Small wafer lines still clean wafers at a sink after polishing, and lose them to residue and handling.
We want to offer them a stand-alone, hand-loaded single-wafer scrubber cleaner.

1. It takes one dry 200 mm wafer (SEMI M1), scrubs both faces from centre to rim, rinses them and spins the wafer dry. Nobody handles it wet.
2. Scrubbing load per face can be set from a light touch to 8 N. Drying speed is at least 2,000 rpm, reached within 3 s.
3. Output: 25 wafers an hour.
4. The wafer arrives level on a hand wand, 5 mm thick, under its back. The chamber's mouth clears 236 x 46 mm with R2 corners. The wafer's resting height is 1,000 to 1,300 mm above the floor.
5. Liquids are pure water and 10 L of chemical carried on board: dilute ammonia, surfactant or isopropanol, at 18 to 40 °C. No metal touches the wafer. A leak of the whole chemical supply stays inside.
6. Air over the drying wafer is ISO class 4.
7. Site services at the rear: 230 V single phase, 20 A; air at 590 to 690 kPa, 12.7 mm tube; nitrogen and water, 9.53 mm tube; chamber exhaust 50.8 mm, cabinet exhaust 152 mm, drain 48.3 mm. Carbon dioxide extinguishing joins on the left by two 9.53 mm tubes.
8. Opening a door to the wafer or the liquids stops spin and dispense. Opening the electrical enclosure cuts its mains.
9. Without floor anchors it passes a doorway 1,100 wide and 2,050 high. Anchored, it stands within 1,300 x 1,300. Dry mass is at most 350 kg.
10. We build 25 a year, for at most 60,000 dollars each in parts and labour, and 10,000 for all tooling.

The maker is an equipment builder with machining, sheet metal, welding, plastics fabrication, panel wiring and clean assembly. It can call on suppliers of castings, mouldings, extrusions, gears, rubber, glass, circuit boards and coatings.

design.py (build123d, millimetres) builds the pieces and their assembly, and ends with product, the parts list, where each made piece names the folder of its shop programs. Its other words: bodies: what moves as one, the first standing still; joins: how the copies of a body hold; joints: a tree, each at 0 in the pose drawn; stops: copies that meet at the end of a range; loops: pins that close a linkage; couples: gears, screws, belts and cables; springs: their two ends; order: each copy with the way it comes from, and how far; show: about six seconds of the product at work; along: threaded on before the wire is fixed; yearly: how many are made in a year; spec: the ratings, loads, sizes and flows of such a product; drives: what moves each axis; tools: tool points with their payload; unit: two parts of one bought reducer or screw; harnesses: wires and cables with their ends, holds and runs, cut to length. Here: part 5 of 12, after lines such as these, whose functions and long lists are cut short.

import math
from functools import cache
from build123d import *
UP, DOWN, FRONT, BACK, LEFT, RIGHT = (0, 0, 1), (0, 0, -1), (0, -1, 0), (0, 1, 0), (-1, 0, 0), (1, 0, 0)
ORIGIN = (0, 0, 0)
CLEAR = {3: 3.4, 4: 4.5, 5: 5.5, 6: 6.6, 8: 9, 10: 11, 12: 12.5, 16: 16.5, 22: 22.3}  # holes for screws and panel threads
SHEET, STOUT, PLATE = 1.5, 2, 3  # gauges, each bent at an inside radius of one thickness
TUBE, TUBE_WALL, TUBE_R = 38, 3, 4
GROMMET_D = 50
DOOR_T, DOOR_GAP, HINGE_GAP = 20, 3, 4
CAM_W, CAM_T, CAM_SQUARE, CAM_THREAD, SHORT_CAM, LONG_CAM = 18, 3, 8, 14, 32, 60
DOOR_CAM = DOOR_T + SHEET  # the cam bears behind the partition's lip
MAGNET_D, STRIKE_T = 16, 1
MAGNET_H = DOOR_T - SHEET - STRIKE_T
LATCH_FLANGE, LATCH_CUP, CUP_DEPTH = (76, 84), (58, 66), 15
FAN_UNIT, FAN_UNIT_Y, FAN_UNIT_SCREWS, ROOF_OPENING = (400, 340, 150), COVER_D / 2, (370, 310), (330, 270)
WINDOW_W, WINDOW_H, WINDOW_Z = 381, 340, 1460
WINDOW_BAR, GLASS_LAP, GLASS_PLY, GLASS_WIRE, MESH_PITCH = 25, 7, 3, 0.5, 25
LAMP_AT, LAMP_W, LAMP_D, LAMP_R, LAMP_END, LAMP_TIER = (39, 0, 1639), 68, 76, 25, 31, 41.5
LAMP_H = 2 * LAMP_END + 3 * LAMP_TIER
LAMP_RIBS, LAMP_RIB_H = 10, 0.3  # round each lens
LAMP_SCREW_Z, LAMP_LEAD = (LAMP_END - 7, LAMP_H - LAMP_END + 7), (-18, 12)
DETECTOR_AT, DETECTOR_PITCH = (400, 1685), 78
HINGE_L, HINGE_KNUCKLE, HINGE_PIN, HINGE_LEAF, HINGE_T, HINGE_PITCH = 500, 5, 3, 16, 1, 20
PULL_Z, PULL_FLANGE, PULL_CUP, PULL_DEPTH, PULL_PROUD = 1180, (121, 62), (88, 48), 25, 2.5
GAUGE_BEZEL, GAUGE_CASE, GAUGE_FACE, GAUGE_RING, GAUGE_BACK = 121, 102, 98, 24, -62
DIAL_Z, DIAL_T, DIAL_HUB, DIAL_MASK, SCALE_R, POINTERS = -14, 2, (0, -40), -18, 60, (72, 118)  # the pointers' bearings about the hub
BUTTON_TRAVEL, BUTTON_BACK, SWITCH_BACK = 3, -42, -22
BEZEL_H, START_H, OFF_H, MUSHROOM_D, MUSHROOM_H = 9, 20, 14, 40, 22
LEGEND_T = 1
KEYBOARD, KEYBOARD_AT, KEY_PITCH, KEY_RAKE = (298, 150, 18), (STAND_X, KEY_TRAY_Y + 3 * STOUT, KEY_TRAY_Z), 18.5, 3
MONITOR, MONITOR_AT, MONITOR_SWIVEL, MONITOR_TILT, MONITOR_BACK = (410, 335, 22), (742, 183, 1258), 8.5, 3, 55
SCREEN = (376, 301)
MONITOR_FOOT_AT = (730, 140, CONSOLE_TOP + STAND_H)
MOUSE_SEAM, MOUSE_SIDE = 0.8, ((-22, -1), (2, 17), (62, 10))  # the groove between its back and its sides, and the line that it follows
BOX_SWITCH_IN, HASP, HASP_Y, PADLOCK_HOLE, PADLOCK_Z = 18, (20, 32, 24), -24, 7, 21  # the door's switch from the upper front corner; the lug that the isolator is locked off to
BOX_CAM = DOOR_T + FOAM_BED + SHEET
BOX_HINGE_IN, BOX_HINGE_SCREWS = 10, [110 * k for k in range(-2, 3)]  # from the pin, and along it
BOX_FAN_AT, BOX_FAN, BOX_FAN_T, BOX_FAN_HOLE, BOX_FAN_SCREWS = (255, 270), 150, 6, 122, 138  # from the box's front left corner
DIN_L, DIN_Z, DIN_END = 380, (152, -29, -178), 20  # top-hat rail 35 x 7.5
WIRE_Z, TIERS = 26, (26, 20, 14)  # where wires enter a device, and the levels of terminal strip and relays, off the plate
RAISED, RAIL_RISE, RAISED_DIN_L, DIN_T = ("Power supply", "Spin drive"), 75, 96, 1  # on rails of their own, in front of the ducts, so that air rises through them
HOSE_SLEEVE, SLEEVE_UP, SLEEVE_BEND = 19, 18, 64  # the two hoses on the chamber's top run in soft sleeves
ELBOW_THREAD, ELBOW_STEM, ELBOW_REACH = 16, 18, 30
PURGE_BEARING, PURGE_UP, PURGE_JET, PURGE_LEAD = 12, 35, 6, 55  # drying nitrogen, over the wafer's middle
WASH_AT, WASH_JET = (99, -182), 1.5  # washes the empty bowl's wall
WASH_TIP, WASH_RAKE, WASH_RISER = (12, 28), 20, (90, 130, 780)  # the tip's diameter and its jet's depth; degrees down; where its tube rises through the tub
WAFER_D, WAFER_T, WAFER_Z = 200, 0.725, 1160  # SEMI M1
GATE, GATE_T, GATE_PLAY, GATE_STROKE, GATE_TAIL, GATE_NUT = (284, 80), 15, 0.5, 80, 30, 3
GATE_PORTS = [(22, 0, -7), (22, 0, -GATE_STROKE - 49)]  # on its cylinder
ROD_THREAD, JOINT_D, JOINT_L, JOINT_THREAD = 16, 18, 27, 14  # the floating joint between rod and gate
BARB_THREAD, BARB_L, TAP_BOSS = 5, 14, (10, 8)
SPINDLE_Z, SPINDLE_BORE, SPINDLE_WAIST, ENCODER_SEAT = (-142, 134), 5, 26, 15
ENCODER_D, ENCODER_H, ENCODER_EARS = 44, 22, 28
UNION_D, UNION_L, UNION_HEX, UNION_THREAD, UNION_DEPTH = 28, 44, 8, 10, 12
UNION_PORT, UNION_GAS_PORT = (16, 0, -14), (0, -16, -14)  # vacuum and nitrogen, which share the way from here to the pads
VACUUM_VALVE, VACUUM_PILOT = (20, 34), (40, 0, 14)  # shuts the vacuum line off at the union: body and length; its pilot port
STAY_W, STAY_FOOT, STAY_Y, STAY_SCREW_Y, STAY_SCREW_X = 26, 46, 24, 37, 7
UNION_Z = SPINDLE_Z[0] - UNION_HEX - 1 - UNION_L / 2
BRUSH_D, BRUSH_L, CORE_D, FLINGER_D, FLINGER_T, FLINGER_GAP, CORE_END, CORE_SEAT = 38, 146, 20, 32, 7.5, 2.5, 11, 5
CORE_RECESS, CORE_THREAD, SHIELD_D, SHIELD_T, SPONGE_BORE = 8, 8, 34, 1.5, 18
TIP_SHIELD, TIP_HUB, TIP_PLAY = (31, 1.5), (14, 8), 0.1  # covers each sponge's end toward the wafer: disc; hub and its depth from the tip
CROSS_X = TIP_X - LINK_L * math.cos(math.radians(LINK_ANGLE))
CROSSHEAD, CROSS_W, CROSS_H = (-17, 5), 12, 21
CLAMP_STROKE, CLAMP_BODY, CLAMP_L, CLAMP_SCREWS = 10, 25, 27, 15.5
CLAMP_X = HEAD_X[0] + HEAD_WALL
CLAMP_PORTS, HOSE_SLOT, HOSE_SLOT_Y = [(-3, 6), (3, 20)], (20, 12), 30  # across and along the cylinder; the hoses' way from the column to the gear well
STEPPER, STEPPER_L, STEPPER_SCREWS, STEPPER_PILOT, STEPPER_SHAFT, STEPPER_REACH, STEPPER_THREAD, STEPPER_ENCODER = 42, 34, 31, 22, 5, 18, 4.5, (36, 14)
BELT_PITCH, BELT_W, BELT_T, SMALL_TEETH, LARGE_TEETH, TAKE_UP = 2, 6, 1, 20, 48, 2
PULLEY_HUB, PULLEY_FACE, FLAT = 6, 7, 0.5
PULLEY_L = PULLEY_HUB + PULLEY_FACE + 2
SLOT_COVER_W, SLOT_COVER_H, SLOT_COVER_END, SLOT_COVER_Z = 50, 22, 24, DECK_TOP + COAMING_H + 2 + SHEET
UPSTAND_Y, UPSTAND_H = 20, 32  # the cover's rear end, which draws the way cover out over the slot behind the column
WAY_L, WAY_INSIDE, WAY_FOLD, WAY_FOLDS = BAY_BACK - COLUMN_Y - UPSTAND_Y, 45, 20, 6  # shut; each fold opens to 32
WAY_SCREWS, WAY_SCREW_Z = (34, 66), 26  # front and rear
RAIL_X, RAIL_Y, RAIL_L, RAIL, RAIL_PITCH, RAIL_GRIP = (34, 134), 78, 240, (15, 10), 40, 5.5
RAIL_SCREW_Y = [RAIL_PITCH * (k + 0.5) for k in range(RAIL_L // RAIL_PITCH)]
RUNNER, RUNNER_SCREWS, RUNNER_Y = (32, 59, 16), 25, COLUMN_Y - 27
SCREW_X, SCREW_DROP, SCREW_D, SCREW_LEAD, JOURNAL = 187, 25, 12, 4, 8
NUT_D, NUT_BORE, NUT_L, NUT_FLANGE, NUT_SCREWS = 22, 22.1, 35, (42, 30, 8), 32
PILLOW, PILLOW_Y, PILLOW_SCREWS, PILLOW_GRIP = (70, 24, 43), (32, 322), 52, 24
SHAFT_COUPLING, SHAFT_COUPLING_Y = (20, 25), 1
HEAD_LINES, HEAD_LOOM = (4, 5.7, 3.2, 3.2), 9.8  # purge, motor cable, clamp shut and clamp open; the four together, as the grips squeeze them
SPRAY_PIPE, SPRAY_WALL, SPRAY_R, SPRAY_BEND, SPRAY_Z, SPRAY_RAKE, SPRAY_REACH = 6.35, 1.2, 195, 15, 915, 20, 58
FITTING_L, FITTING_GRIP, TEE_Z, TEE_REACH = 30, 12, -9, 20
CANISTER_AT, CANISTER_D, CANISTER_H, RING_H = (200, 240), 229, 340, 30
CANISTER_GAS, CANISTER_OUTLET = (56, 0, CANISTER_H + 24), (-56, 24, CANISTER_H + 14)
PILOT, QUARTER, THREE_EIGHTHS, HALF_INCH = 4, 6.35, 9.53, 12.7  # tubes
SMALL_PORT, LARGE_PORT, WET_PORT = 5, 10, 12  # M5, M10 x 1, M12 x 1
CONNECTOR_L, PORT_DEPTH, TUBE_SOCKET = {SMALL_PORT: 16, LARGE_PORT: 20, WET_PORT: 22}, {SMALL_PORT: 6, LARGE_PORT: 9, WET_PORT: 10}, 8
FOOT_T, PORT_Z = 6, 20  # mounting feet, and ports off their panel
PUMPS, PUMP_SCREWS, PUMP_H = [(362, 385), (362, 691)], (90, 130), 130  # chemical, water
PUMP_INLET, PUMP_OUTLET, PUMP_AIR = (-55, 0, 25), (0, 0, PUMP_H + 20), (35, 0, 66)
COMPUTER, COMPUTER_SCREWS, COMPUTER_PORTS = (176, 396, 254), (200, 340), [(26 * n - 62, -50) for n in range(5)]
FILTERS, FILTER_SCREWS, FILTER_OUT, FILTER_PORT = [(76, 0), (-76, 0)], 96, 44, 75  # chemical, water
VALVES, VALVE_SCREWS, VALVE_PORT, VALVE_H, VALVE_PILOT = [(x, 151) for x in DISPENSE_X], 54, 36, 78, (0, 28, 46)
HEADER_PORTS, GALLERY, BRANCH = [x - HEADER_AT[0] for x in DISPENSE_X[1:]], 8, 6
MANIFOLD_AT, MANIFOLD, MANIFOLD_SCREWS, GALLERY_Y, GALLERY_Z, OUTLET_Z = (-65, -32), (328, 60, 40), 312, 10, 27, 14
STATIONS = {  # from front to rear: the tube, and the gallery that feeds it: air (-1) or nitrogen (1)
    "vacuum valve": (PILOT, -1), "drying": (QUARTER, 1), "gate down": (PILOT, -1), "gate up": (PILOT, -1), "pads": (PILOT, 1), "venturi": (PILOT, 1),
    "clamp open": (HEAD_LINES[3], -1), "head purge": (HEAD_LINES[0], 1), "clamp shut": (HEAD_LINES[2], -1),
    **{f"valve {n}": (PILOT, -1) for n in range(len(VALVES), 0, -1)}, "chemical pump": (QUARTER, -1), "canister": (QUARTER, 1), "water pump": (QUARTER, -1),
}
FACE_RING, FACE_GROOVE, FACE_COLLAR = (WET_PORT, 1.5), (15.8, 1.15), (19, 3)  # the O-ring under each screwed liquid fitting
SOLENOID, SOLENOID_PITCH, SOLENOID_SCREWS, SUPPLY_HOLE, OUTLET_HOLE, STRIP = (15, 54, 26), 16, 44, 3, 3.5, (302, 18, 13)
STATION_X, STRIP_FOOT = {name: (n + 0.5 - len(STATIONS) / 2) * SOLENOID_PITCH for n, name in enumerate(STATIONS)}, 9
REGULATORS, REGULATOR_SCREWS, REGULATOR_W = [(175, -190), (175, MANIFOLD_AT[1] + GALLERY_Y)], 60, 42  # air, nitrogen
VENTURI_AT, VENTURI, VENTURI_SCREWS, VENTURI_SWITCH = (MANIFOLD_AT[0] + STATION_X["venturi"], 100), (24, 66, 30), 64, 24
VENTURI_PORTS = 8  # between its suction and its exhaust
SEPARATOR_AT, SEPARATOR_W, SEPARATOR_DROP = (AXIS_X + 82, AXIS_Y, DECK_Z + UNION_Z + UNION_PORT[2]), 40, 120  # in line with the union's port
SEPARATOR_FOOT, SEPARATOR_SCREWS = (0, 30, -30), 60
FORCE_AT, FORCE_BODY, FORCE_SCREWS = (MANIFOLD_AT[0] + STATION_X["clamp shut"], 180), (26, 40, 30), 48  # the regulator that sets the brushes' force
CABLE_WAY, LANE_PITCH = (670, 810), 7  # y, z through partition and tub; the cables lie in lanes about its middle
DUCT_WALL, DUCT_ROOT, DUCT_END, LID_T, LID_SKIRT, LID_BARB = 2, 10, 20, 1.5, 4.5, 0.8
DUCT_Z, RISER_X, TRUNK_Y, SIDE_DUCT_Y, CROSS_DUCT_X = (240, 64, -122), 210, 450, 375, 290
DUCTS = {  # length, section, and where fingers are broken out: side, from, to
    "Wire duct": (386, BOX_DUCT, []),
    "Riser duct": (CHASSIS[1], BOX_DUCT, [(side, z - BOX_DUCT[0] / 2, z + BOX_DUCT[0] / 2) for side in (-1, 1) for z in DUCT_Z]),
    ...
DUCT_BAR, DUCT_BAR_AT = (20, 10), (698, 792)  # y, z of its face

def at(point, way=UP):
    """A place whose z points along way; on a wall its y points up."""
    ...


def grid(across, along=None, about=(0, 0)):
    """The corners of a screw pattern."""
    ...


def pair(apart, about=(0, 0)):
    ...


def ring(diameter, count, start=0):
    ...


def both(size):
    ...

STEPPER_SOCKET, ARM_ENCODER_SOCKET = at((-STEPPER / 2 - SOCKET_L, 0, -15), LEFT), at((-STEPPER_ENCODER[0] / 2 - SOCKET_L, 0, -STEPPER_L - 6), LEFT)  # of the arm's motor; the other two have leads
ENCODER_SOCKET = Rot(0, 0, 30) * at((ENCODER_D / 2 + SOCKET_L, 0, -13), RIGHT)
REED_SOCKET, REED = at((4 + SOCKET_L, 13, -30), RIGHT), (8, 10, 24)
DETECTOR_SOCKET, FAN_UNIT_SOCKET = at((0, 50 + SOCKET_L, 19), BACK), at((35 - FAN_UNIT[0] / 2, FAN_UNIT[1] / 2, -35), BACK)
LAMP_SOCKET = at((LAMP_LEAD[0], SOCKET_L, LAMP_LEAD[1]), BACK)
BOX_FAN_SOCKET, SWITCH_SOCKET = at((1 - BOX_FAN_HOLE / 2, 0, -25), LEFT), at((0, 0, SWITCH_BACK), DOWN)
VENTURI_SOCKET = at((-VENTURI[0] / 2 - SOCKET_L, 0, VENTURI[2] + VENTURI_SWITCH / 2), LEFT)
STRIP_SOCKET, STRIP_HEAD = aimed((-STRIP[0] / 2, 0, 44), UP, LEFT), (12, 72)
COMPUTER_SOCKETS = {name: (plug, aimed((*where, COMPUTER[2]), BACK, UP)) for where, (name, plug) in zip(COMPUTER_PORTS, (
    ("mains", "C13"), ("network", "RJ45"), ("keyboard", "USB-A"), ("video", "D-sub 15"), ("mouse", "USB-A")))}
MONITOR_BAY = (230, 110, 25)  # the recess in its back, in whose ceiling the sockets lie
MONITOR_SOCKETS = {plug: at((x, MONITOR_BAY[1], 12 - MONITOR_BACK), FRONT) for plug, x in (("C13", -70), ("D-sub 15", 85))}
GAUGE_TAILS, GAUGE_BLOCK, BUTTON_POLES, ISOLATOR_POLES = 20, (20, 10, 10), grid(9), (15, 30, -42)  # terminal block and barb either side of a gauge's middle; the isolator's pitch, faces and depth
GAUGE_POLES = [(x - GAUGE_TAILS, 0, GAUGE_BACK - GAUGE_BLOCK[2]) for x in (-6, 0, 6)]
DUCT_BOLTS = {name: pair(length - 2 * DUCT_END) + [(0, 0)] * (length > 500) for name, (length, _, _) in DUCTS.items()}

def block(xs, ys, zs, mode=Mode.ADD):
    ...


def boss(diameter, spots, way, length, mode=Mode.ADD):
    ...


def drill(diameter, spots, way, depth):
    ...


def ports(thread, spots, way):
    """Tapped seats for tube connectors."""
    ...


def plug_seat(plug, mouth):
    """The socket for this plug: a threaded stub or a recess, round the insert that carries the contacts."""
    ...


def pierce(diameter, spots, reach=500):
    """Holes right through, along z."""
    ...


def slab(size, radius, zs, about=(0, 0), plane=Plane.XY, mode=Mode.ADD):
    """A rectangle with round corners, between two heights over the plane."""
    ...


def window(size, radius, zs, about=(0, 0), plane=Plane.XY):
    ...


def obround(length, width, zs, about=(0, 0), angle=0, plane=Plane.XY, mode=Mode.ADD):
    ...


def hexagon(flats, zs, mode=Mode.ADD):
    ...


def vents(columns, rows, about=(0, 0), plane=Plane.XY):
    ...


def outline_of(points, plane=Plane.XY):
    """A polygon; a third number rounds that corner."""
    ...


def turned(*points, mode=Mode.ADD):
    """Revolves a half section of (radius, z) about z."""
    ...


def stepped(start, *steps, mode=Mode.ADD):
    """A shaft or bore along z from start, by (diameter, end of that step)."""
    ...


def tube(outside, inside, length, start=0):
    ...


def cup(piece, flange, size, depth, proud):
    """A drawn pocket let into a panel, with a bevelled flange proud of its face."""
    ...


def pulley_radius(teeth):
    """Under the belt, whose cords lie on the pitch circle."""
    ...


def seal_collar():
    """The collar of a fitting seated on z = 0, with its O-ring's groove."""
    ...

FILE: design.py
@cache
def make_hinge_leaf(pinned, screwed=False):
    """One leaf of a continuous hinge along z. The pinned leaf lies toward -y, the free one toward +y, both on the -x side."""
    side, radius = (-1 if pinned else 1), HINGE_KNUCKLE / 2
    starts = [k * HINGE_PITCH - HINGE_L / 2 + 0.1 for k in range(0 if pinned else 1, HINGE_L // HINGE_PITCH, 2)]
    with BuildPart() as leaf:
        block((-radius, HINGE_T - radius), (side * (radius + 0.3), side * HINGE_LEAF), both(HINGE_L))
        with BuildSketch(*[Plane.XY.offset(z) for z in starts]):
            Circle(radius)
            with Locations((HINGE_T / 2 - radius, side * radius)):
                Rectangle(HINGE_T, HINGE_KNUCKLE)
        extrude(amount=HINGE_PITCH - 0.2)
        boss(HINGE_PIN - 0.1 * pinned, [(0, 0, -HINGE_L / 2)], UP, HINGE_L, Mode.ADD if pinned else Mode.SUBTRACT)
        if screwed:
            drill(CLEAR[4], [(0, side * BOX_HINGE_IN, z) for z in BOX_HINGE_SCREWS], LEFT, radius)
    return leaf.part


def make_flush_pull():
    with BuildPart() as pull:
        cup(pull, PULL_FLANGE, PULL_CUP, PULL_DEPTH, PULL_PROUD)
        fillet(pull.faces().filter_by(Plane.XY).sort_by(Axis.Z)[1].edges(), 4)
        block(both(PULL_CUP[0]), (PULL_CUP[1] / 2 - 5, PULL_CUP[1] / 2), (0, PULL_PROUD))  # finger lip
    return pull.part


@cache
def make_pot_magnet():
    with BuildPart() as magnet:
        stepped(0, (MAGNET_D, MAGNET_H))
        drill(4, [ORIGIN], UP, 8)
    return magnet.part


def latch_spindle(top, seat):
    """Runs in the housing and ends in the square that the cam sits on."""
    stepped(-seat, (12, top))
    slab((CAM_SQUARE, CAM_SQUARE), 0, (-seat - CAM_T, -seat))
    drill(5, [(0, 0, -seat - CAM_T)], UP, CAM_THREAD)


def make_handle_base():
    with BuildPart() as base:
        slab((27, 52), 5, (0, 4), (0, -11))
        chamfer(base.edges().group_by(Axis.Z)[-1], 1)
        stepped(-DOOR_CAM + 0.2, (22, 0), (24, 16))
        boss(7, [(0, -31, 4)], UP, 1.5)
        pierce(12.1, [(0, 0)])
    return base.part


def make_door_handle():
    with BuildPart() as handle:
        extrude(outline_of([(-12, 30, 9), (-9, -53, 7), (9, -53, 7), (12, 30, 9)], Plane.XY.offset(33)), 8, dir=UP)
        fillet(handle.edges().group_by(Axis.Z)[-1], 3)
        stepped(16.1, (20, 33), (14, 43))
        pierce(4, [(0, -45)])
        latch_spindle(17, DOOR_CAM)
        block(both(2), both(9), (39, 43), Mode.SUBTRACT)  # keyway
    return handle.part


@cache
def make_latch_cup():
    with BuildPart() as latch:
        cup(latch, LATCH_FLANGE, LATCH_CUP, CUP_DEPTH, SHEET)
        stepped(-TUBE + 0.2, (20, -CUP_DEPTH))
        pierce(12.1, [(0, 0)])
    return latch.part


@cache
def make_latch_barrel():
    floor = SHEET - CUP_DEPTH + 0.1
    with BuildPart() as barrel:
        stepped(floor, (22, 1))
        chamfer(barrel.edges().group_by(Axis.Z)[-1], 1.5)
        latch_spindle(floor + 1, TUBE)
        block(both(2), both(9), (-2, 1), Mode.SUBTRACT)  # keyway
    return barrel.part


def make_lock_housing():
    with BuildPart() as housing:
        stepped(-BOX_CAM + 0.2, (22, 0), (27, 6))
        chamfer(housing.edges().group_by(Axis.Z)[-1], 2)
        stepped(-BOX_CAM, (12.1, 2), (18.2, 6), mode=Mode.SUBTRACT)
    return housing.part


def make_lock_insert():
    with BuildPart() as insert:
        stepped(2.1, (18, 7))
        latch_spindle(3, BOX_CAM)
        block(both(2), both(14), (4, 7), Mode.SUBTRACT)  # for a screwdriver
    return insert.part


@cache
def make_cam(length):
    with BuildPart() as cam:
        obround(length - CAM_W / 2, CAM_W, (-CAM_T, 0), ((length - CAM_W / 2) / 2, 0))
        chamfer(cam.edges().group_by(Axis.Z)[-1], CAM_T / 2)  # the ramp that draws the door in
        window((CAM_SQUARE, CAM_SQUARE), 0, (-CAM_T, 0))
    return cam.part


@cache
def make_glass_ply():
    with BuildPart() as glass:
        slab((WINDOW_W + 2 * GLASS_LAP, WINDOW_H + 2 * GLASS_LAP), 0, (-GLASS_PLY, 0))
    return glass.part


def make_glass_wire():
    """Diamond mesh; its selvedge lies behind the frame."""
    step, reach = MESH_PITCH / 2, 1 - GLASS_WIRE * math.sqrt(2) / MESH_PITCH
    columns, rows = (int(side / step) + 1 for side in (WINDOW_W, WINDOW_H))

    def cell(i, j):
        corners = [(min(i + reach, columns), j), (i, min(j + reach, rows)), (max(i - reach, 0), j), (i, max(j - reach, 0))]
        return Wire.make_polygon([((u - columns / 2) * step, (v - rows / 2) * step) for u, v in dict.fromkeys(corners)])

    cells = [cell(i, j) for i in range(columns + 1) for j in range(rows + 1) if (i + j) % 2]
    with BuildPart() as mesh:
        extrude(Face(Wire.make_rect(columns * step + 2 * GLASS_WIRE, rows * step + 2 * GLASS_WIRE), cells), GLASS_WIRE, dir=DOWN)
    return mesh.part


@cache
def make_bulkhead(bore):
    """A tube fitting with its nut, seated on z = 0."""
    with BuildPart() as fitting:
        stepped(-24, (16, 18), (14, 36))
        hexagon(24, (0, 9))
        hexagon(19, (16, 32))
        stepped(-24, (7, 20), (bore, 36), mode=Mode.SUBTRACT)
    return fitting.part


def make_pressure_tap():
    with BuildPart() as tap:
        stepped(-12, (12, 16), (10, 38))
        hexagon(19, (0, 8))
        hexagon(14, (20, 32))
        boss(6, [(0, 0, 12)], LEFT, 15)  # needle
        pierce(4, [(0, 0)])
    return tap.part


def make_hose_barb():
    with BuildPart() as barb:
        stepped(-4, (BARB_THREAD, 0), (3, BARB_L))
        hexagon(8, (0, 4))
        pierce(2, [(0, 0)])
    return barb.part


def make_fire_nozzle():
    """Screws on the inner end of an extinguisher fitting."""
    with BuildPart() as horn:
        hexagon(22, (-12, 4))
        turned((0, 4), (8, 4), (14, 28), (0, 28))
        turned((0, -12), (8, -12), (8, 2), (1.5, 2), (1.5, 6), (6, 6), (12.5, 28), (0, 28), mode=Mode.SUBTRACT)
    return horn.part


@cache
def make_pipe_gland():
    with BuildPart() as gland:
        stepped(-8, (12, 14))
        hexagon(17, (FACE_COLLAR[1], 10))
        hexagon(16, (13, 26))
        seal_collar()
        pierce(SPRAY_PIPE, [(0, 0)])
    return gland.part


def make_tube_fitting(pipe, tee=False):
    """Grips a pipe that ends on z = 0; the hose comes from below."""
    with BuildPart() as fitting:
        stepped(-FITTING_L, (pipe + 5, FITTING_GRIP))
        for start in (-FITTING_L, FITTING_GRIP - 10):
            hexagon(round(pipe) + 8, (start, start + 10))
        if tee:
            boss(12, [(0, 0, TEE_Z)], LEFT, TEE_REACH)
            drill(4, [(0, 0, TEE_Z)], LEFT, TEE_REACH)
        stepped(-FITTING_L, (4, 0), (pipe, FITTING_GRIP), mode=Mode.SUBTRACT)
    return fitting.part


def elbow(rise, stem):
    """Seated on z = 0 with its stem down, and bored to this depth; the hose comes along x."""
    stepped(-ELBOW_STEM, (ELBOW_THREAD, 0), (22, rise + 12))
    hexagon(24, (0, 5))
    boss(HOSE_SLEEVE + 1, [(0, 0, rise)], RIGHT, ELBOW_REACH)
    stepped(-stem, (7, rise + 4), mode=Mode.SUBTRACT)
    drill(4, [(0, 0, rise)], RIGHT, ELBOW_REACH)


def make_purge_elbow():
    with BuildPart() as fitting:
        elbow(PURGE_UP, ELBOW_STEM - 3)
        drill(PURGE_JET, [ORIGIN], DOWN, ELBOW_STEM)
    return fitting.part


def make_wash_elbow():
    """Its upright fan leaves on the side opposite the hose: along the bowl's wall, away from the slit."""
    tip, depth = WASH_TIP
    with BuildPart() as fitting:
        stepped(-depth - 6, (tip, -ELBOW_STEM))
        elbow(SLEEVE_UP, depth + 3)
        drill(WASH_JET, [(0, 0, -depth)], tuple(Vector(LEFT).rotate(Axis.Y, -WASH_RAKE)), tip)
    return fitting.part


# Lamp, sensors and controls


def lamp_section(inset=0, z=0):
    half, front, radius = LAMP_W / 2 - inset, inset - LAMP_D, LAMP_R - inset
    return outline_of([(half, 0), (-half, 0), (-half, front, radius), (half, front, radius)], Plane.XY.offset(z))


def make_lamp_base():
    with BuildPart() as base:
        extrude(lamp_section(), LAMP_END, dir=UP)
        fillet(base.edges().group_by(Axis.Z)[0].filter_by(lambda e: e.center().Y < -1), 3)
        drill(4, [(0, 0, LAMP_SCREW_Z[0])], FRONT, 9)
        plug_seat("M8", LAMP_SOCKET)  # reaches through the wall
    return base.part


def make_lamp_cap():
    with BuildPart() as cap:
        extrude(lamp_section(), LAMP_END, dir=UP)
        fillet(cap.edges().group_by(Axis.Z)[-1].filter_by(lambda e: e.center().Y < -1), 4)
        drill(4, [(0, 0, LAMP_SCREW_Z[1] - LAMP_H + LAMP_END)], FRONT, 9)
    return cap.part


@cache
def make_lamp_lens():
    with BuildPart() as lens:
        loft([lamp_section(k % 2 * LAMP_RIB_H, k * LAMP_TIER / (2 * LAMP_RIBS)) for k in range(2 * LAMP_RIBS + 1)], ruled=True)
        rim = Wire(lens.edges().group_by(Axis.Z)[0].filter_by(lambda e: e.center().Y < -1))
        pierce(2, [((rim @ (k / 36)).X, (rim @ (k / 36)).Y) for k in range(1, 36)])  # flutes
    return lens.part


def make_flame_detector():
    with BuildPart() as detector:
        slab((60, 100), 6, (0, 38))
        boss(30, [(0, -15, 38)], UP, 10)
        drill(4, [(0, y) for y in both(DETECTOR_PITCH)], UP, 9)
        plug_seat("M12", DETECTOR_SOCKET)
    return detector.part


def make_filter_fan_unit():
    with BuildPart() as unit:
        slab(FAN_UNIT, 3, (-FAN_UNIT[2], 0))
        window((FAN_UNIT[0] - 30, FAN_UNIT[1] - 30), 0, (-FAN_UNIT[2], 4 - FAN_UNIT[2]))
        turned((40, 0), (100, 0), (85, -30), (40, -30), mode=Mode.SUBTRACT)
        drill(5, grid(*FAN_UNIT_SCREWS), DOWN, 10)
        plug_seat("C13", FAN_UNIT_SOCKET)
    return unit.part


@cache
def make_door_switch():
    with BuildPart() as switch:
        stepped(SWITCH_BACK, (12, DOOR_T - SHEET - 1))
        hexagon(17, (0, 4))
        plug_seat("M12", SWITCH_SOCKET)
    return switch.part


@cache
def make_gauge_case():
    face, case, bezel = GAUGE_FACE / 2, GAUGE_CASE / 2, GAUGE_BEZEL / 2
    with BuildPart() as gauge:
        turned((0, GAUGE_BACK), (case, GAUGE_BACK), (case, 0), (bezel, 0), (bezel, 4, 1.5), (bezel - 5, 5), (bezel - 6, 8, 1), (face, 8), (face, DIAL_Z - DIAL_T), (0, DIAL_Z - DIAL_T))
        slab(GAUGE_BLOCK, 1, (GAUGE_BACK - GAUGE_BLOCK[2], GAUGE_BACK), (-GAUGE_TAILS, 0))
        drill(3, GAUGE_POLES, UP, 6)
        boss(PILOT + 2, [(GAUGE_TAILS, 0, GAUGE_BACK)], DOWN, TUBE_SOCKET)
        drill(PILOT, [(GAUGE_TAILS, 0, GAUGE_BACK)], DOWN, TUBE_SOCKET)
    return gauge.part


@cache
def make_gauge_dial():
    with BuildPart() as dial:
        stepped(DIAL_Z - DIAL_T, (GAUGE_FACE, 4))
        block(both(GAUGE_FACE), (DIAL_MASK, GAUGE_FACE), (DIAL_Z, 4), Mode.SUBTRACT)
        block(both(GAUGE_FACE / 2), (DIAL_HUB[1], DIAL_MASK), (DIAL_Z, DIAL_Z + DIAL_T), Mode.SUBTRACT)  # the pointers come from under the mask
        with BuildSketch(Plane.XY.offset(DIAL_Z)):
            with Locations(DIAL_HUB), PolarLocations(SCALE_R, 21, 55, 73.5):
                Rectangle(7, 0.7)
        extrude(amount=-0.4, mode=Mode.SUBTRACT)
    return dial.part


@cache
def make_gauge_pointer():
    with BuildPart() as pointer:
        extrude(outline_of([(5, -1), (SCALE_R, -0.3), (SCALE_R, 0.3), (5, 1)]), 1, dir=UP)
    return pointer.part


@cache
def make_gauge_lens():
    with BuildPart() as lens:
        stepped(4, (GAUGE_FACE, 6))
        boss(5, [(0, -44, 6)], UP, 1.5)  # zero screw
    return lens.part


@cache
def make_gauge_knob():
    with BuildPart() as knob:
        stepped(6, (12, 11))
        chamfer(knob.edges().group_by(Axis.Z)[-1], 1)
    return knob.part


@cache
def make_button_body():
    with BuildPart() as body:
        stepped(BUTTON_BACK, (20, -14), (22, 0), (30, BEZEL_H))
        chamfer(body.edges().group_by(Axis.Z)[-1], 1)
        stepped(-12, (10.1, 5 - BUTTON_TRAVEL), (24.2, BEZEL_H), mode=Mode.SUBTRACT)
        drill(3, [(x, y, BUTTON_BACK) for x, y in BUTTON_POLES], UP, 6)  # terminals
    return body.part


@cache
def make_button_cap(height):
    with BuildPart() as cap:
        stepped(-8, (10, 5), (24, height))
        fillet(cap.edges().group_by(Axis.Z)[-1], 1.5)
    return cap.part


def make_mushroom():
    radius, underside = MUSHROOM_D / 2, BEZEL_H + BUTTON_TRAVEL + 0.5
    with BuildPart() as head:
        turned((0, -8), (5, -8), (5, 5), (12, 5), (12, underside), (radius, underside), (radius, MUSHROOM_H - 1, 2), (0, MUSHROOM_H))
    return head.part


@cache
def make_legend_plate(width, below, above):
    with BuildPart() as plate:
        slab((width, below + above), 2, (0, LEGEND_T), (0, (above - below) / 2))
        pierce(CLEAR[22], [(0, 0)])
    return plate.part


# Computer set


def make_monitor():
    """Origin at the middle of its lower front edge; the screen faces +z."""
    width, height, depth = MONITOR
    with BuildPart() as case:
        slab(MONITOR, 2, (-depth, 0), (0, height / 2))
        for z, less in ((-depth, 30), (-MONITOR_BACK, 110)):
            with BuildSketch(Plane.XY.offset(z)), Locations((0, height / 2)):
                RectangleRounded(width - less, height - less, 15)
        loft()
        window(SCREEN, 0, (-4, 0), (0, height / 2))
        boss(7, [(width / 2 - 20 - 15 * k, 8.5, 0) for k in range(5)], UP, 1)
        block(both(MONITOR_BAY[0]), (0, MONITOR_BAY[1]), (-MONITOR_BACK, MONITOR_BAY[2] - MONITOR_BACK), Mode.SUBTRACT)
        for plug, mouth in MONITOR_SOCKETS.items():
            plug_seat(plug, mouth)
    return case.part


def make_screen():
    with BuildPart() as screen:
        slab(SCREEN, 0, (-4, -3), (0, MONITOR[1] / 2))
    return screen.part


def make_monitor_foot():
    """A V-shaped base with a column, whose neck meets the monitor's back."""
    sole = [(30, 72, 15), (114, 12, 8), (146, 18, 20), (164, 70, 20), (75, 150, 25)]
    crown = [(29, 76, 15), (62, 56, 6), (84, 62, 8), (96, 94, 8), (58, 146, 20)]
    with BuildPart() as foot:
        loft([outline_of(half + [(-x, y, r) for x, y, r in reversed(half)], Plane.XY.offset(z)) for half, z in ((sole, 0), (sole, 8), (crown, 20))], ruled=True)
        slab((76, 30), 10, (10, 246), (0, 131))
        with Locations(Pos(MONITOR_FOOT_AT).inverse() * ON_MONITOR):
            block(both(70), (125, 205), (-MONITOR_BACK - 22, -MONITOR_BACK))
    return foot.part


def make_keyboard():
    width, depth, height = KEYBOARD
    rows = [[1, 1, 1, 1, 5, 1, 1, 1, 1, 1, 1], [2] + [1] * 13, [1.75] + [1] * 11 + [2.25], [1.5] + [1] * 12 + [1.5], [1] * 13 + [2], [1] * 15]
    deck = Plane((0, 0, height), x_dir=RIGHT, z_dir=Vector(UP).rotate(Axis.X, KEY_RAKE))
    with BuildPart() as keyboard:
        slab(KEYBOARD, 6, (0, 2 * height), (0, depth / 2))
        split(bisect_by=deck, keep=Keep.BOTTOM)
        fillet(keyboard.faces().sort_by(Axis.Z)[-1].edges(), 3)
        with BuildSketch(deck):
            for units in {u for row in rows for u in row}:
                spots = [((sum(row[:k]) + u / 2 - 7.5) * KEY_PITCH, 24 + n * (KEY_PITCH + 1)) for n, row in enumerate(rows) for k, u in enumerate(row) if u == units]
                with Locations(*spots):
                    Rectangle(units * KEY_PITCH - 1.5, KEY_PITCH - 1)
        extrude(amount=8, taper=15)
    return keyboard.part


def mouse_body(inset=0):
    slices = [(0, 0, 56, 29), (7, 0, 58, 31), (17, -1, 55, 30), (26, -5, 44, 25), (33, -10, 27, 16), (36, -12, 9, 5)]  # z, shift, half length, half width
    with BuildPart() as body:
        for z, shift, along, across in slices:
            with BuildSketch(Plane.XY.offset(z)), Locations((shift, 0)):
                Ellipse(along - inset, across - inset)
        loft()
    return body.part


def make_mouse():
    outside, inside = mouse_body(), mouse_body(MOUSE_SEAM)
    with BuildPart() as seam:
        extrude(outline_of([*MOUSE_SIDE, *[(x, z + MOUSE_SEAM) for x, z in reversed(MOUSE_SIDE)]], Plane.XZ), 40, both=True)
        add(inside, mode=Mode.SUBTRACT)
    with BuildPart() as mouse:
        add(outside)
        add(seam.part, mode=Mode.SUBTRACT)
        block((12, 60), both(1), (20, 40), Mode.SUBTRACT)  # between the buttons
        boss(18, [(30, -3, 22)], BACK, 6)  # wheel
    return mouse.part


def make_computer():
    width, depth, height = COMPUTER
    with BuildPart() as computer:
        slab(COMPUTER, 4, (0, height))
        slab((COMPUTER_SCREWS[0] + 20, COMPUTER_SCREWS[1] + 30), 4, (0, STOUT))
        for z in (height - 35, height - 85):
            block(both(146), (-depth / 2, 2 - depth / 2), (z - 21, z + 21), Mode.SUBTRACT)
        vents(2, 6, (0, 75), Plane.XZ.offset(depth / 2))
        for socket in COMPUTER_SOCKETS.values():
            plug_seat(*socket)
        pierce(CLEAR[5], grid(*COMPUTER_SCREWS))
    return computer.part


# Switchgear: z stands off the chassis plate


@cache
def make_din_rail(length):
    half = [(12.5, 1), (12.5, 7.5), (17.5, 7.5), (17.5, 6.5), (13.5, 6.5), (13.5, 0)]
    with BuildPart() as rail:
        extrude(outline_of(half + [(-y, z) for y, z in reversed(half)], Plane.YZ), length / 2, both=True)
        pierce(CLEAR[4], pair(length - DIN_END))
        if length == DIN_L:
            pierce(CLEAR[4], pair(length + DIN_END - 2 * RAISED_DIN_L))
    return rail.part


def make_rail_pillar():
    with BuildPart() as pillar:
        hexagon(10, (0, RAIL_RISE))
        stepped(-8, (4, 0))
        drill(4, [(0, 0, RAIL_RISE)], DOWN, 10)
    return pillar.part


def duct_slots(name):
    length, (_, _, _, pitch), _ = DUCTS[name]
    count = int(length / pitch) - 1
    return [(k - (count - 1) / 2) * pitch for k in range(count)]


def make_duct(name):
    length, (width, height, slot, _), gaps = DUCTS[name]
    with BuildPart() as duct:
        block(both(length), both(width), (0, height))
        block(both(length), both(width - 2 * DUCT_WALL), (DUCT_WALL, height), Mode.SUBTRACT)
        with Locations(*[(0, y, height - LID_SKIRT + LID_T / 2) for y in both(width)]):
            Box(length, 2 * LID_BARB, LID_T, mode=Mode.SUBTRACT)  # the lid's catch
        with Locations(*[(x, 0, height) for x in duct_slots(name)]):
            Box(slot, width, 2 * (height - DUCT_ROOT), mode=Mode.SUBTRACT)
        for side, *span in gaps:
            ends = [min([*duct_slots(name), *both(length)], key=lambda x: abs(x - end)) for end in span]
            block(ends, (0, side * width), (DUCT_ROOT, height), Mode.SUBTRACT)
        if name == "Trunk duct":
            drill(GROMMET_D + 10, [(CABLE_WAY[0] - TRUNK_Y, 0)], UP, 4)  # over the cables' way
        pierce(CLEAR[4], DUCT_BOLTS[name])
    return duct.part


def make_duct_lid(name):
    length, (width, height, _, _), _ = DUCTS[name]
    edge, hem = width / 2, height - LID_SKIRT
    half = [(edge + LID_T, height + LID_T), (edge + LID_T, hem), (edge, hem), (edge - LID_BARB, hem + LID_T), (edge, hem + LID_T), (edge, height)]
    with BuildPart() as lid:
        extrude(outline_of(half + [(-y, z) for y, z in reversed(half)], Plane.YZ), length / 2, both=True)
    return lid.part


def pole_x(pole, width, poles):
    return (pole + 0.5 - poles / 2) * width / poles


@cache
def make_rail_device(width, height, depth, poles, sockets=(), tiers=(WIRE_Z,)):
    """A housing that clips on the rail, with a row of terminals above and below its nose; controller and drives also have sockets."""
    shoulder = depth - 14
    with BuildPart() as device:
        block(both(width), both(height), (4, shoulder))
        block(both(width), both(height - 32), (shoulder, depth))
        block(both(width), both(35), (6.5, 7.5), Mode.SUBTRACT)
        block(both(width), both(33.6), (4, 6.5), Mode.SUBTRACT)
        with Locations((0, 0, shoulder)), GridLocations(width / poles, height - 16, poles, 2):
            Cylinder(1.8, 10, mode=Mode.SUBTRACT)
        for way, y, z in [(way, -way[1] * height / 2, z) for way in (FRONT, BACK) for z in tiers]:
            drill(4, [(pole_x(pole, width, poles), y, z) for pole in range(poles)], way, 6)
        for socket in sockets:
            plug_seat(*socket)
    return device.part


def make_isolator_body():
    with BuildPart() as body:
        slab((50, 60), 3, (-SHEET - 58, -SHEET))
        stepped(-SHEET, (22, 8))
        drill(8.1, [(0, 0, 8)], DOWN, 26)
        for way in (FRONT, BACK):
            drill(5, [(k * ISOLATOR_POLES[0], -way[1] * ISOLATOR_POLES[1], ISOLATOR_POLES[2]) for k in (-1, 0, 1)], way, 8)  # live, neutral, earth
    return body.part


def make_isolator_knob():
    with BuildPart() as knob:
        stepped(-16, (8, 8.1), (21, 14))
        obround(12, 8, (14, 28), angle=90)
        drill(PADLOCK_HOLE, [(-PADLOCK_HOLE, 0, PADLOCK_Z)], RIGHT, 2 * PADLOCK_HOLE)
    return knob.part


def make_box_fan():
    with BuildPart() as fan:
        slab((BOX_FAN, BOX_FAN), 5, (0, BOX_FAN_T))
        slab((BOX_FAN_HOLE - 2, BOX_FAN_HOLE - 2), 4, (-40, 0))
        with Locations((0, 0, BOX_FAN_T)), GridLocations(14, 0, 8, 1):
            Box(8, 112, 6, mode=Mode.SUBTRACT)
        pierce(CLEAR[4], grid(BOX_FAN_SCREWS))
        plug_seat("Micro-Fit", BOX_FAN_SOCKET)
    return fan.part


# Motors, cylinders and motion parts


@cache
def make_stepper_case(encoder=False):
    with BuildPart() as case:
        block(both(STEPPER), both(STEPPER), (-STEPPER_L, 0))
        chamfer(case.edges().filter_by(Axis.Z), 4)
        stepped(0, (STEPPER_PILOT, 2))
        drill(STEPPER_SHAFT + 0.1, [(0, 0, 2)], DOWN, STEPPER_L - 2)
        drill(3, grid(STEPPER_SCREWS), DOWN, STEPPER_THREAD)
        if encoder:
            boss(STEPPER_ENCODER[0], [(0, 0, -STEPPER_L)], DOWN, STEPPER_ENCODER[1])
            plug_seat("M12", STEPPER_SOCKET)
            plug_seat("M8", ARM_ENCODER_SOCKET)
    return case.part


@cache
def make_stepper_shaft():
    with BuildPart() as shaft:
        stepped(4.1 - STEPPER_L, (STEPPER_SHAFT, STEPPER_REACH))
        block((STEPPER_SHAFT / 2 - FLAT, STEPPER_SHAFT), both(STEPPER_SHAFT), (3, STEPPER_REACH), Mode.SUBTRACT)
    return shaft.part


@cache
def make_pulley(teeth, bore):
    radius, face = pulley_radius(teeth), (PULLEY_HUB + 1, PULLEY_HUB + 1 + PULLEY_FACE)
    with BuildPart() as pulley:
        stepped(0, (bore + 9, PULLEY_HUB), (2 * radius + 4, face[0]), (2 * radius, face[1]), (2 * radius + 4, PULLEY_L))
        drill(1.1, [(x, y, face[0]) for x, y in ring(2 * radius - 0.3, teeth, 180 / teeth)], UP, PULLEY_FACE)
        pierce(bore, [(0, 0)])
        drill(3, [(0, 0, PULLEY_HUB / 2)], RIGHT, bore + 9)
    return pulley.part


def make_belt(centres):
    """The large pulley is at the origin, the small one along +x."""
    large, small = pulley_radius(LARGE_TEETH), pulley_radius(SMALL_TEETH)
    touch = math.degrees(math.acos((large - small) / centres))
    with BuildPart() as belt:
        with BuildSketch(Plane.XY.offset(PULLEY_HUB + 1.5)):
            for grow, mode in ((BELT_T, Mode.ADD), (0, Mode.SUBTRACT)):
                with BuildLine():
                    wrap = CenterArc((0, 0), large + grow, touch, 360 - 2 * touch)
                    turn = CenterArc((centres, 0), small + grow, -touch, 2 * touch)
                    Line(wrap @ 1, turn @ 0)
                    Line(turn @ 1, wrap @ 0)
                make_face(mode=mode)
        extrude(amount=BELT_W, dir=UP)
    return belt.part


def make_encoder():
    with BuildPart() as encoder:
        stepped(-ENCODER_H, (ENCODER_D, 0))
        obround(2 * ENCODER_EARS, 10, (-PLATE, 0))
        pierce(CLEAR[3], pair(2 * ENCODER_EARS))
        pierce(ENCODER_SEAT + 7.2, [(0, 0)])
        plug_seat("M12", ENCODER_SOCKET)
    return encoder.part

def make_union_body():
    with BuildPart() as body:
        stepped(-UNION_L / 2, (UNION_D, UNION_L / 2))
        boss(12, [ORIGIN], BACK, STAY_Y)
        drill(4, [(0, STAY_Y, 0)], FRONT, 8)
        for mouth, way in ((UNION_PORT, LEFT), (UNION_GAS_PORT, BACK)):
            boss(10, [mouth], way, UNION_PORT[0] / 2)
            ports(SMALL_PORT, [mouth], way)
            drill(3, [mouth], way, UNION_PORT[0] - 2)
        stepped(UNION_PORT[2] - 3, (6, -8), (12.1, UNION_L / 2), mode=Mode.SUBTRACT)
    return body.part


def make_union_rotor():
    with BuildPart() as rotor:
        stepped(UNION_Z - SPINDLE_Z[0] - 7.9, (12, 0), (UNION_THREAD, 9))
        hexagon(17, (-UNION_HEX, 0))
        pierce(SPINDLE_BORE, [(0, 0)])
    return rotor.part


def make_gate_cylinder():  # ISO 6432, 16 bore
    length = GATE_STROKE + 56
    with BuildPart() as cylinder:
        stepped(-length, (21, 14 - length), (18, -14), (21, 0), (16, 17))
        stepped(6 - length, (6.1, 17), mode=Mode.SUBTRACT)
        boss(9, GATE_PORTS, LEFT, 16)
        ports(SMALL_PORT, GATE_PORTS, LEFT)
        slab(REED, 1, [REED_SOCKET.position.Z + z for z in both(REED[2])], (0, REED_SOCKET.position.Y))  # reed switch
        plug_seat("M8", REED_SOCKET)
    return cylinder.part


def make_gate_rod():
    with BuildPart() as rod:
        stepped(-GATE_STROKE - 72, (6, ROD_THREAD))
    return rod.part


def make_floating_joint():
    """Its stud shifts by 0.5 and tilts by 5 degrees, so that the guides alone lead the gate."""
    with BuildPart() as coupler:
        stepped(0, (10, 6), (JOINT_D, JOINT_L - 6), (6, JOINT_L + JOINT_THREAD))
        for zs in ((0, 6), (JOINT_L - 4, JOINT_L)):
            hexagon(11, zs)
        drill(6, [ORIGIN], UP, ROD_THREAD)
    return coupler.part


def make_clamp_cylinder():
    with BuildPart() as cylinder:
        slab((CLAMP_BODY, CLAMP_BODY), 3, (0, CLAMP_L))
        stepped(4, (12, 8 + CLAMP_STROKE), (6.1, CLAMP_L), mode=Mode.SUBTRACT)
        drill(4, grid(CLAMP_SCREWS), UP, 9)
        drill(HEAD_LINES[2], [(x, -CLAMP_BODY / 2, z) for x, z in CLAMP_PORTS], BACK, 5)
    return cylinder.part


def make_clamp_rod():
    shoulder = CROSS_X + CROSSHEAD[0] - CLAMP_X
    with BuildPart() as rod:
        stepped(4 + CLAMP_STROKE, (11.9, 8 + CLAMP_STROKE), (6, shoulder), (5, shoulder + 8))
    return rod.part


@cache
def make_guide_rail():
    with BuildPart() as rail:
        block(both(RAIL[0]), (0, RAIL_L), (-RAIL[1], 0))
        for side in (-1, 1):
            block((side * (RAIL[0] / 2 - 1.2), side * RAIL[0]), (0, RAIL_L), (-8, -5.5), Mode.SUBTRACT)
        pierce(CLEAR[3], [(0, y) for y in RAIL_SCREW_Y])
        drill(6, [(0, y, -RAIL_GRIP) for y in RAIL_SCREW_Y], DOWN, RAIL[1])
    return rail.part


@cache
def make_runner_block():
    width, length, height = RUNNER
    with BuildPart() as runner:
        block(both(width), both(length), (-height, -4))
        block(both(RAIL[0] + 0.1), both(length), (-RAIL[1] - 0.05, 0), Mode.SUBTRACT)
        for side in (-1, 1):
            block((side * (RAIL[0] / 2 - 1.1), side * RAIL[0]), both(length), (-7.95, -5.55))
        drill(3, [(x, y, -height) for x, y in grid(RUNNER_SCREWS)], UP, 4.5)
    return runner.part


@cache
def make_screw_support():
    width, length, height = PILLOW
    with BuildPart() as support:
        block(both(width), (SCREW_DROP - PILLOW_GRIP, SCREW_DROP), (0, length))
        block(both(36), (SCREW_DROP - height, SCREW_DROP), (0, length))
        pierce(JOURNAL + 6.1, [(0, 0)])
        drill(CLEAR[5], [(x, SCREW_DROP, length / 2) for x in both(PILLOW_SCREWS)], FRONT, height)
    return support.part


def make_ball_screw():
    with BuildPart() as screw:
        stepped(SHAFT_COUPLING_Y + 14, (JOURNAL, PILLOW_Y[0] + PILLOW[1]), (SCREW_D, PILLOW_Y[1]), (JOURNAL, PILLOW_Y[1] + PILLOW[1]))
    return screw.part


def make_ball_nut():
    across, flats, thick = NUT_FLANGE
    with BuildPart() as nut:
        stepped(-thick, (across, 0), (NUT_D, NUT_L - thick))
        block(both(across), both(flats), both(2 * NUT_L), Mode.INTERSECT)
        pierce(SCREW_D + 0.1, [(0, 0)])
        pierce(CLEAR[4], pair(NUT_SCREWS))
    return nut.part


def make_shaft_coupling():
    diameter, length = SHAFT_COUPLING
    with BuildPart() as coupling:
        stepped(0, (diameter, 9), (diameter - 3, length - 9), (diameter, length))
        stepped(0, (STEPPER_SHAFT, length / 2), (JOURNAL, length), mode=Mode.SUBTRACT)
    return coupling.part


def make_way_cover():
    """An arch of folds that hangs between its end plates, clear of the coaming; origin on its front face, level with the slot cover's top."""
    width, low, top, pitch = WAY_INSIDE + 2 * WAY_FOLD, -SLOT_COVER_H, WAY_FOLD - SHEET, (WAY_L - 2 * SHEET) / WAY_FOLDS
    with BuildPart() as cover:
        block(both(width), (0, SHEET), (low, top))
        block(both(WAY_INSIDE), (0, SHEET), (top, UPSTAND_H))
        block(both(WAY_INSIDE + 2), (0, WAY_L), (low, 1 - SHEET))
        with Locations(*[(0, SHEET + (k + 0.5) * pitch, (low + top) / 2) for k in range(WAY_FOLDS)]):
            Box(width, pitch / 2, top - low)
        block(both(WAY_INSIDE), (0, WAY_L), (low, -SHEET), Mode.SUBTRACT)
        block(both(WAY_SCREWS[1] + 12), (WAY_L - SHEET, WAY_L), (low, UPSTAND_H))
        drill(CLEAR[3], [(x, y, WAY_SCREW_Z) for apart, y in zip(WAY_SCREWS, (0, WAY_L - SHEET)) for x in both(apart)], BACK, SHEET)
    return cover.part


@cache
def make_brush_sponge():
    rows, count, nodule = 12, 8, 7
    with BuildPart() as sponge:
        tube(BRUSH_D - 6, SPONGE_BORE, BRUSH_L - TIP_SHIELD[1], TIP_SHIELD[1])
        with Locations(*[Rot(0, 0, 360 * (k + n % 2 / 2) / count + 10) * at((BRUSH_D / 2 - 2.2, 0, BRUSH_L * (n + 0.5) / rows), RIGHT) for n in range(rows) for k in range(count)]):
            Cylinder(nodule / 2, 4)
    return sponge.part


def make_wafer():
    with BuildPart() as wafer:
        with BuildSketch():
            Circle(WAFER_D / 2)
            with Locations((0, -WAFER_D / 2 - 1)):
                RegularPolygon(2, 4, mode=Mode.SUBTRACT)  # notch, 90 degrees and 1 deep
        extrude(amount=WAFER_T)
    return wafer.part


# Fluid parts


def flare_port(mouth, way, length, size=QUARTER):
    """A moulded-on flare connection with its nut, for a tube of this size; way points into the part."""
    boss(round(size) + 8, [mouth], way, length)
    with BuildSketch(at(mouth, way), mode=Mode.PRIVATE) as nut:
        RegularPolygon(round(size) / 2 + 6, 6, major_radius=False)
    extrude(nut.sketch, 10, dir=way)
    drill(0.7 * size, [mouth], way, length)
    drill(size, [mouth], way, TUBE_SOCKET)


def make_canister():
    radius = CANISTER_D / 2
    with BuildPart() as canister:
        turned((0, 0), (radius, 0), (radius, CANISTER_H, 50), (45, CANISTER_H), (45, CANISTER_H + 12), (0, CANISTER_H + 12))
        boss(18, [(CANISTER_OUTLET[0], 0, CANISTER_H)], UP, CANISTER_GAS[2] - CANISTER_H)  # head of the dip tube
        flare_port(CANISTER_OUTLET, FRONT, CANISTER_OUTLET[1])
        boss(18, [CANISTER_GAS], DOWN, CANISTER_GAS[2] - CANISTER_H)
        drill(LARGE_PORT, [CANISTER_GAS], DOWN, CANISTER_GAS[2] - CANISTER_H)  # M10 x 1
        boss(16, [(0, y, CANISTER_H) for y in both(50)], UP, 42)  # relief valve, and the gauge's stem
        boss(40, [(0, -15, CANISTER_H + 56)], FRONT, 22)
    return canister.part


@cache
def make_pump(size):
    with BuildPart() as pump:
        slab((PUMP_SCREWS[0] + 24, PUMP_SCREWS[1] + 24), 6, (0, FOOT_T))
        block(both(2 * PUMP_AIR[0]), both(50), (FOOT_T, PUMP_H))
        boss(104, [(0, -55, 66), (0, 25, 66)], BACK, 30)
        flare_port(PUMP_INLET, RIGHT, -PUMP_INLET[0] - PUMP_AIR[0], size)
        flare_port(PUMP_OUTLET, DOWN, PUMP_OUTLET[2] - PUMP_H, size)
        ports(SMALL_PORT, [PUMP_AIR], LEFT)
        boss(16, [Vector(PUMP_AIR) - (0, 0, 30)], RIGHT, 22)  # silencer
        pierce(CLEAR[6], grid(*PUMP_SCREWS))
    return pump.part


def wall_foot(screws, height):
    slab((screws + 14, height), 4, (0, FOOT_T))
    pierce(CLEAR[4], pair(screws))


@cache
def make_valve():
    with BuildPart() as valve:
        wall_foot(VALVE_SCREWS, 38)
        slab((38, 38), 3, (FOOT_T, 36))
        stepped(36, (36, 70), (10, VALVE_H))
        for y, way in zip(both(2 * VALVE_PORT), (BACK, FRONT)):
            flare_port((0, y, PORT_Z), way, VALVE_PORT)
        boss(9, [VALVE_PILOT], FRONT, VALVE_PILOT[1])
        drill(PILOT, [VALVE_PILOT], FRONT, TUBE_SOCKET)
    return valve.part


@cache
def make_filter(size):
    """An in-line capsule in its saddle: in at the top, out at the bottom."""
    half = FILTER_PORT - 18
    with BuildPart() as housing:
        boss(70, [(0, -half, FILTER_OUT)], BACK, 2 * half)
        fillet(housing.edges().filter_by(GeomType.CIRCLE), 12)
        wall_foot(FILTER_SCREWS, 40)
        block(both(76), both(24), (FOOT_T, FILTER_OUT + 15))
        boss(8, [(0, half - 5, FILTER_OUT + 18)], BACK, 15)  # vent
        for y, way in zip(both(2 * FILTER_PORT), (BACK, FRONT)):
            flare_port((0, y, FILTER_OUT), way, FILTER_PORT - half, size)
    return housing.part


def air_unit_body():
    """A block on its foot, with the air's way through it along x."""
    wall_foot(REGULATOR_SCREWS, 30)
    block(both(REGULATOR_W), both(REGULATOR_W), (FOOT_T, 2 * GALLERY_Z - FOOT_T))
    for x, way in zip(both(REGULATOR_W), (RIGHT, LEFT)):
        ports(LARGE_PORT, [(x, 0, GALLERY_Z)], way)
    drill(BRANCH, [(-REGULATOR_W / 2, 0, GALLERY_Z)], RIGHT, REGULATOR_W)


@cache
def make_regulator():
    with BuildPart() as regulator:
        air_unit_body()
        boss(30, [(0, REGULATOR_W / 2, GALLERY_Z)], BACK, 42)  # knob
        boss(34, [(0, -REGULATOR_W / 2, GALLERY_Z)], FRONT, 62)  # filter bowl
        boss(40, [(0, 0, 2 * GALLERY_Z - FOOT_T)], UP, 20)  # gauge
    return regulator.part


def make_force_regulator():
    width, length, depth = FORCE_BODY
    with BuildPart() as regulator:
        wall_foot(FORCE_SCREWS, 24)
        slab(FORCE_BODY, 2, (FOOT_T, depth))
        stepped(depth, (width - 2, depth + 25), (8, depth + 30), (width, depth + 44))
        boss(width, [(width / 2, 0, depth)], RIGHT, 6)  # gauge
        drill(HEAD_LINES[2], [(0, -length / 2, OUTLET_Z)], BACK, length)
    return regulator.part


def make_solenoid_valve():
    """Its supply port lies toward +y and its outlet in the middle, each with a face seal; it vents at the other end."""
    width, length, height = SOLENOID
    with BuildPart() as valve:
        slab(SOLENOID, 0, (0, FOOT_T))
        slab((width, SOLENOID_SCREWS - 8), 0, (FOOT_T, height))
        drill(SUPPLY_HOLE, [ORIGIN, (0, GALLERY_Y, 0)], UP, FOOT_T)
        drill(SUPPLY_HOLE, [(0, -length / 2, height / 2)], BACK, length / 4)
        pierce(CLEAR[3], [(0, y) for y in both(SOLENOID_SCREWS)])
    return valve.part


def make_valve_strip():
    """Plugs onto the coils of all the valves, and gathers their leads into one cable."""
    length, width, depth = STRIP
    with BuildPart() as strip:
        block(both(MANIFOLD[0] - 2), both(width), (0, STRIP_FOOT))
        block(both(length), both(width), (0, SOLENOID[2] + depth))
        block(both(len(STATIONS) * SOLENOID_PITCH + 1), both(width), (0, SOLENOID[2]), Mode.SUBTRACT)
        boss(3, [(x, 0, SOLENOID[2] + depth) for x in STATION_X.values()], UP, 1)  # lamps
        block((-length / 2, STRIP_HEAD[0] - length / 2), both(width), (SOLENOID[2] + depth, STRIP_HEAD[1]))
        plug_seat("D-sub 25", STRIP_SOCKET)
        pierce(CLEAR[4], pair(MANIFOLD_SCREWS))
    return strip.part


def make_venturi():
    """Its jet is fed from below; suction and exhaust are at the top. The suction port is shut while the jet is off."""
    width, length, depth = VENTURI
    with BuildPart() as venturi:
        wall_foot(VENTURI_SCREWS, 22)
        slab(VENTURI, 2, (FOOT_T, depth))
        slab((width, width), 2, (depth, depth + VENTURI_SWITCH))
        drill(PILOT, [(0, -length / 2, OUTLET_Z)], BACK, TUBE_SOCKET)
        drill(QUARTER, [(x, length / 2, OUTLET_Z) for x in both(VENTURI_PORTS)], FRONT, TUBE_SOCKET)
        plug_seat("M8", VENTURI_SOCKET)
    return venturi.part


def make_vacuum_valve():
    """Screwed into the union's vacuum port, seated on z = 0; its pilot head stands along x."""
    (body, length), (head, _, middle), shank = VACUUM_VALVE, VACUUM_PILOT, PORT_DEPTH[SMALL_PORT] - 1.5
    with BuildPart() as valve:
        stepped(-shank, (SMALL_PORT, 0), (QUARTER + 3.5, length))
        slab((body, body), 2, [middle + z for z in both(body)])
        boss(body - 1, [(0, 0, middle)], RIGHT, head - TUBE_SOCKET)
        boss(9, [VACUUM_PILOT], LEFT, TUBE_SOCKET)
        drill(PILOT, [VACUUM_PILOT], LEFT, TUBE_SOCKET)
        stepped(-shank, (3, length - TUBE_SOCKET), (QUARTER, length), mode=Mode.SUBTRACT)
    return valve.part


def make_vacuum_separator():
    """The chuck's line runs through its head along x; what it catches runs out at the bottom each time the vacuum is let off."""
    half = SEPARATOR_W / 2
    with BuildPart() as separator:
        slab((SEPARATOR_W, SEPARATOR_W), 4, both(30))
        turned((0, 0), (half - 1, 0), (half - 1, 30 - SEPARATOR_DROP), (7, 15 - SEPARATOR_DROP), (7, -SEPARATOR_DROP), (0, -SEPARATOR_DROP))
        _, wall, foot = SEPARATOR_FOOT
        block(both(half), (0, wall), both(20))
        block(both(half), (wall - FOOT_T, wall), (foot, 0))
        slab((SEPARATOR_SCREWS + 14, DUCT_BAR[0]), 4, (-wall, FOOT_T - wall), (0, foot), Plane.XZ)
        drill(CLEAR[4], [(x, wall, foot) for x in both(SEPARATOR_SCREWS)], FRONT, FOOT_T)
        stepped(-SEPARATOR_DROP, (QUARTER, 32 - SEPARATOR_DROP), (SEPARATOR_W - 8, 8), mode=Mode.SUBTRACT)
        drill(QUARTER, [(-half, 0, 0)], RIGHT, SEPARATOR_W)
    return separator.part
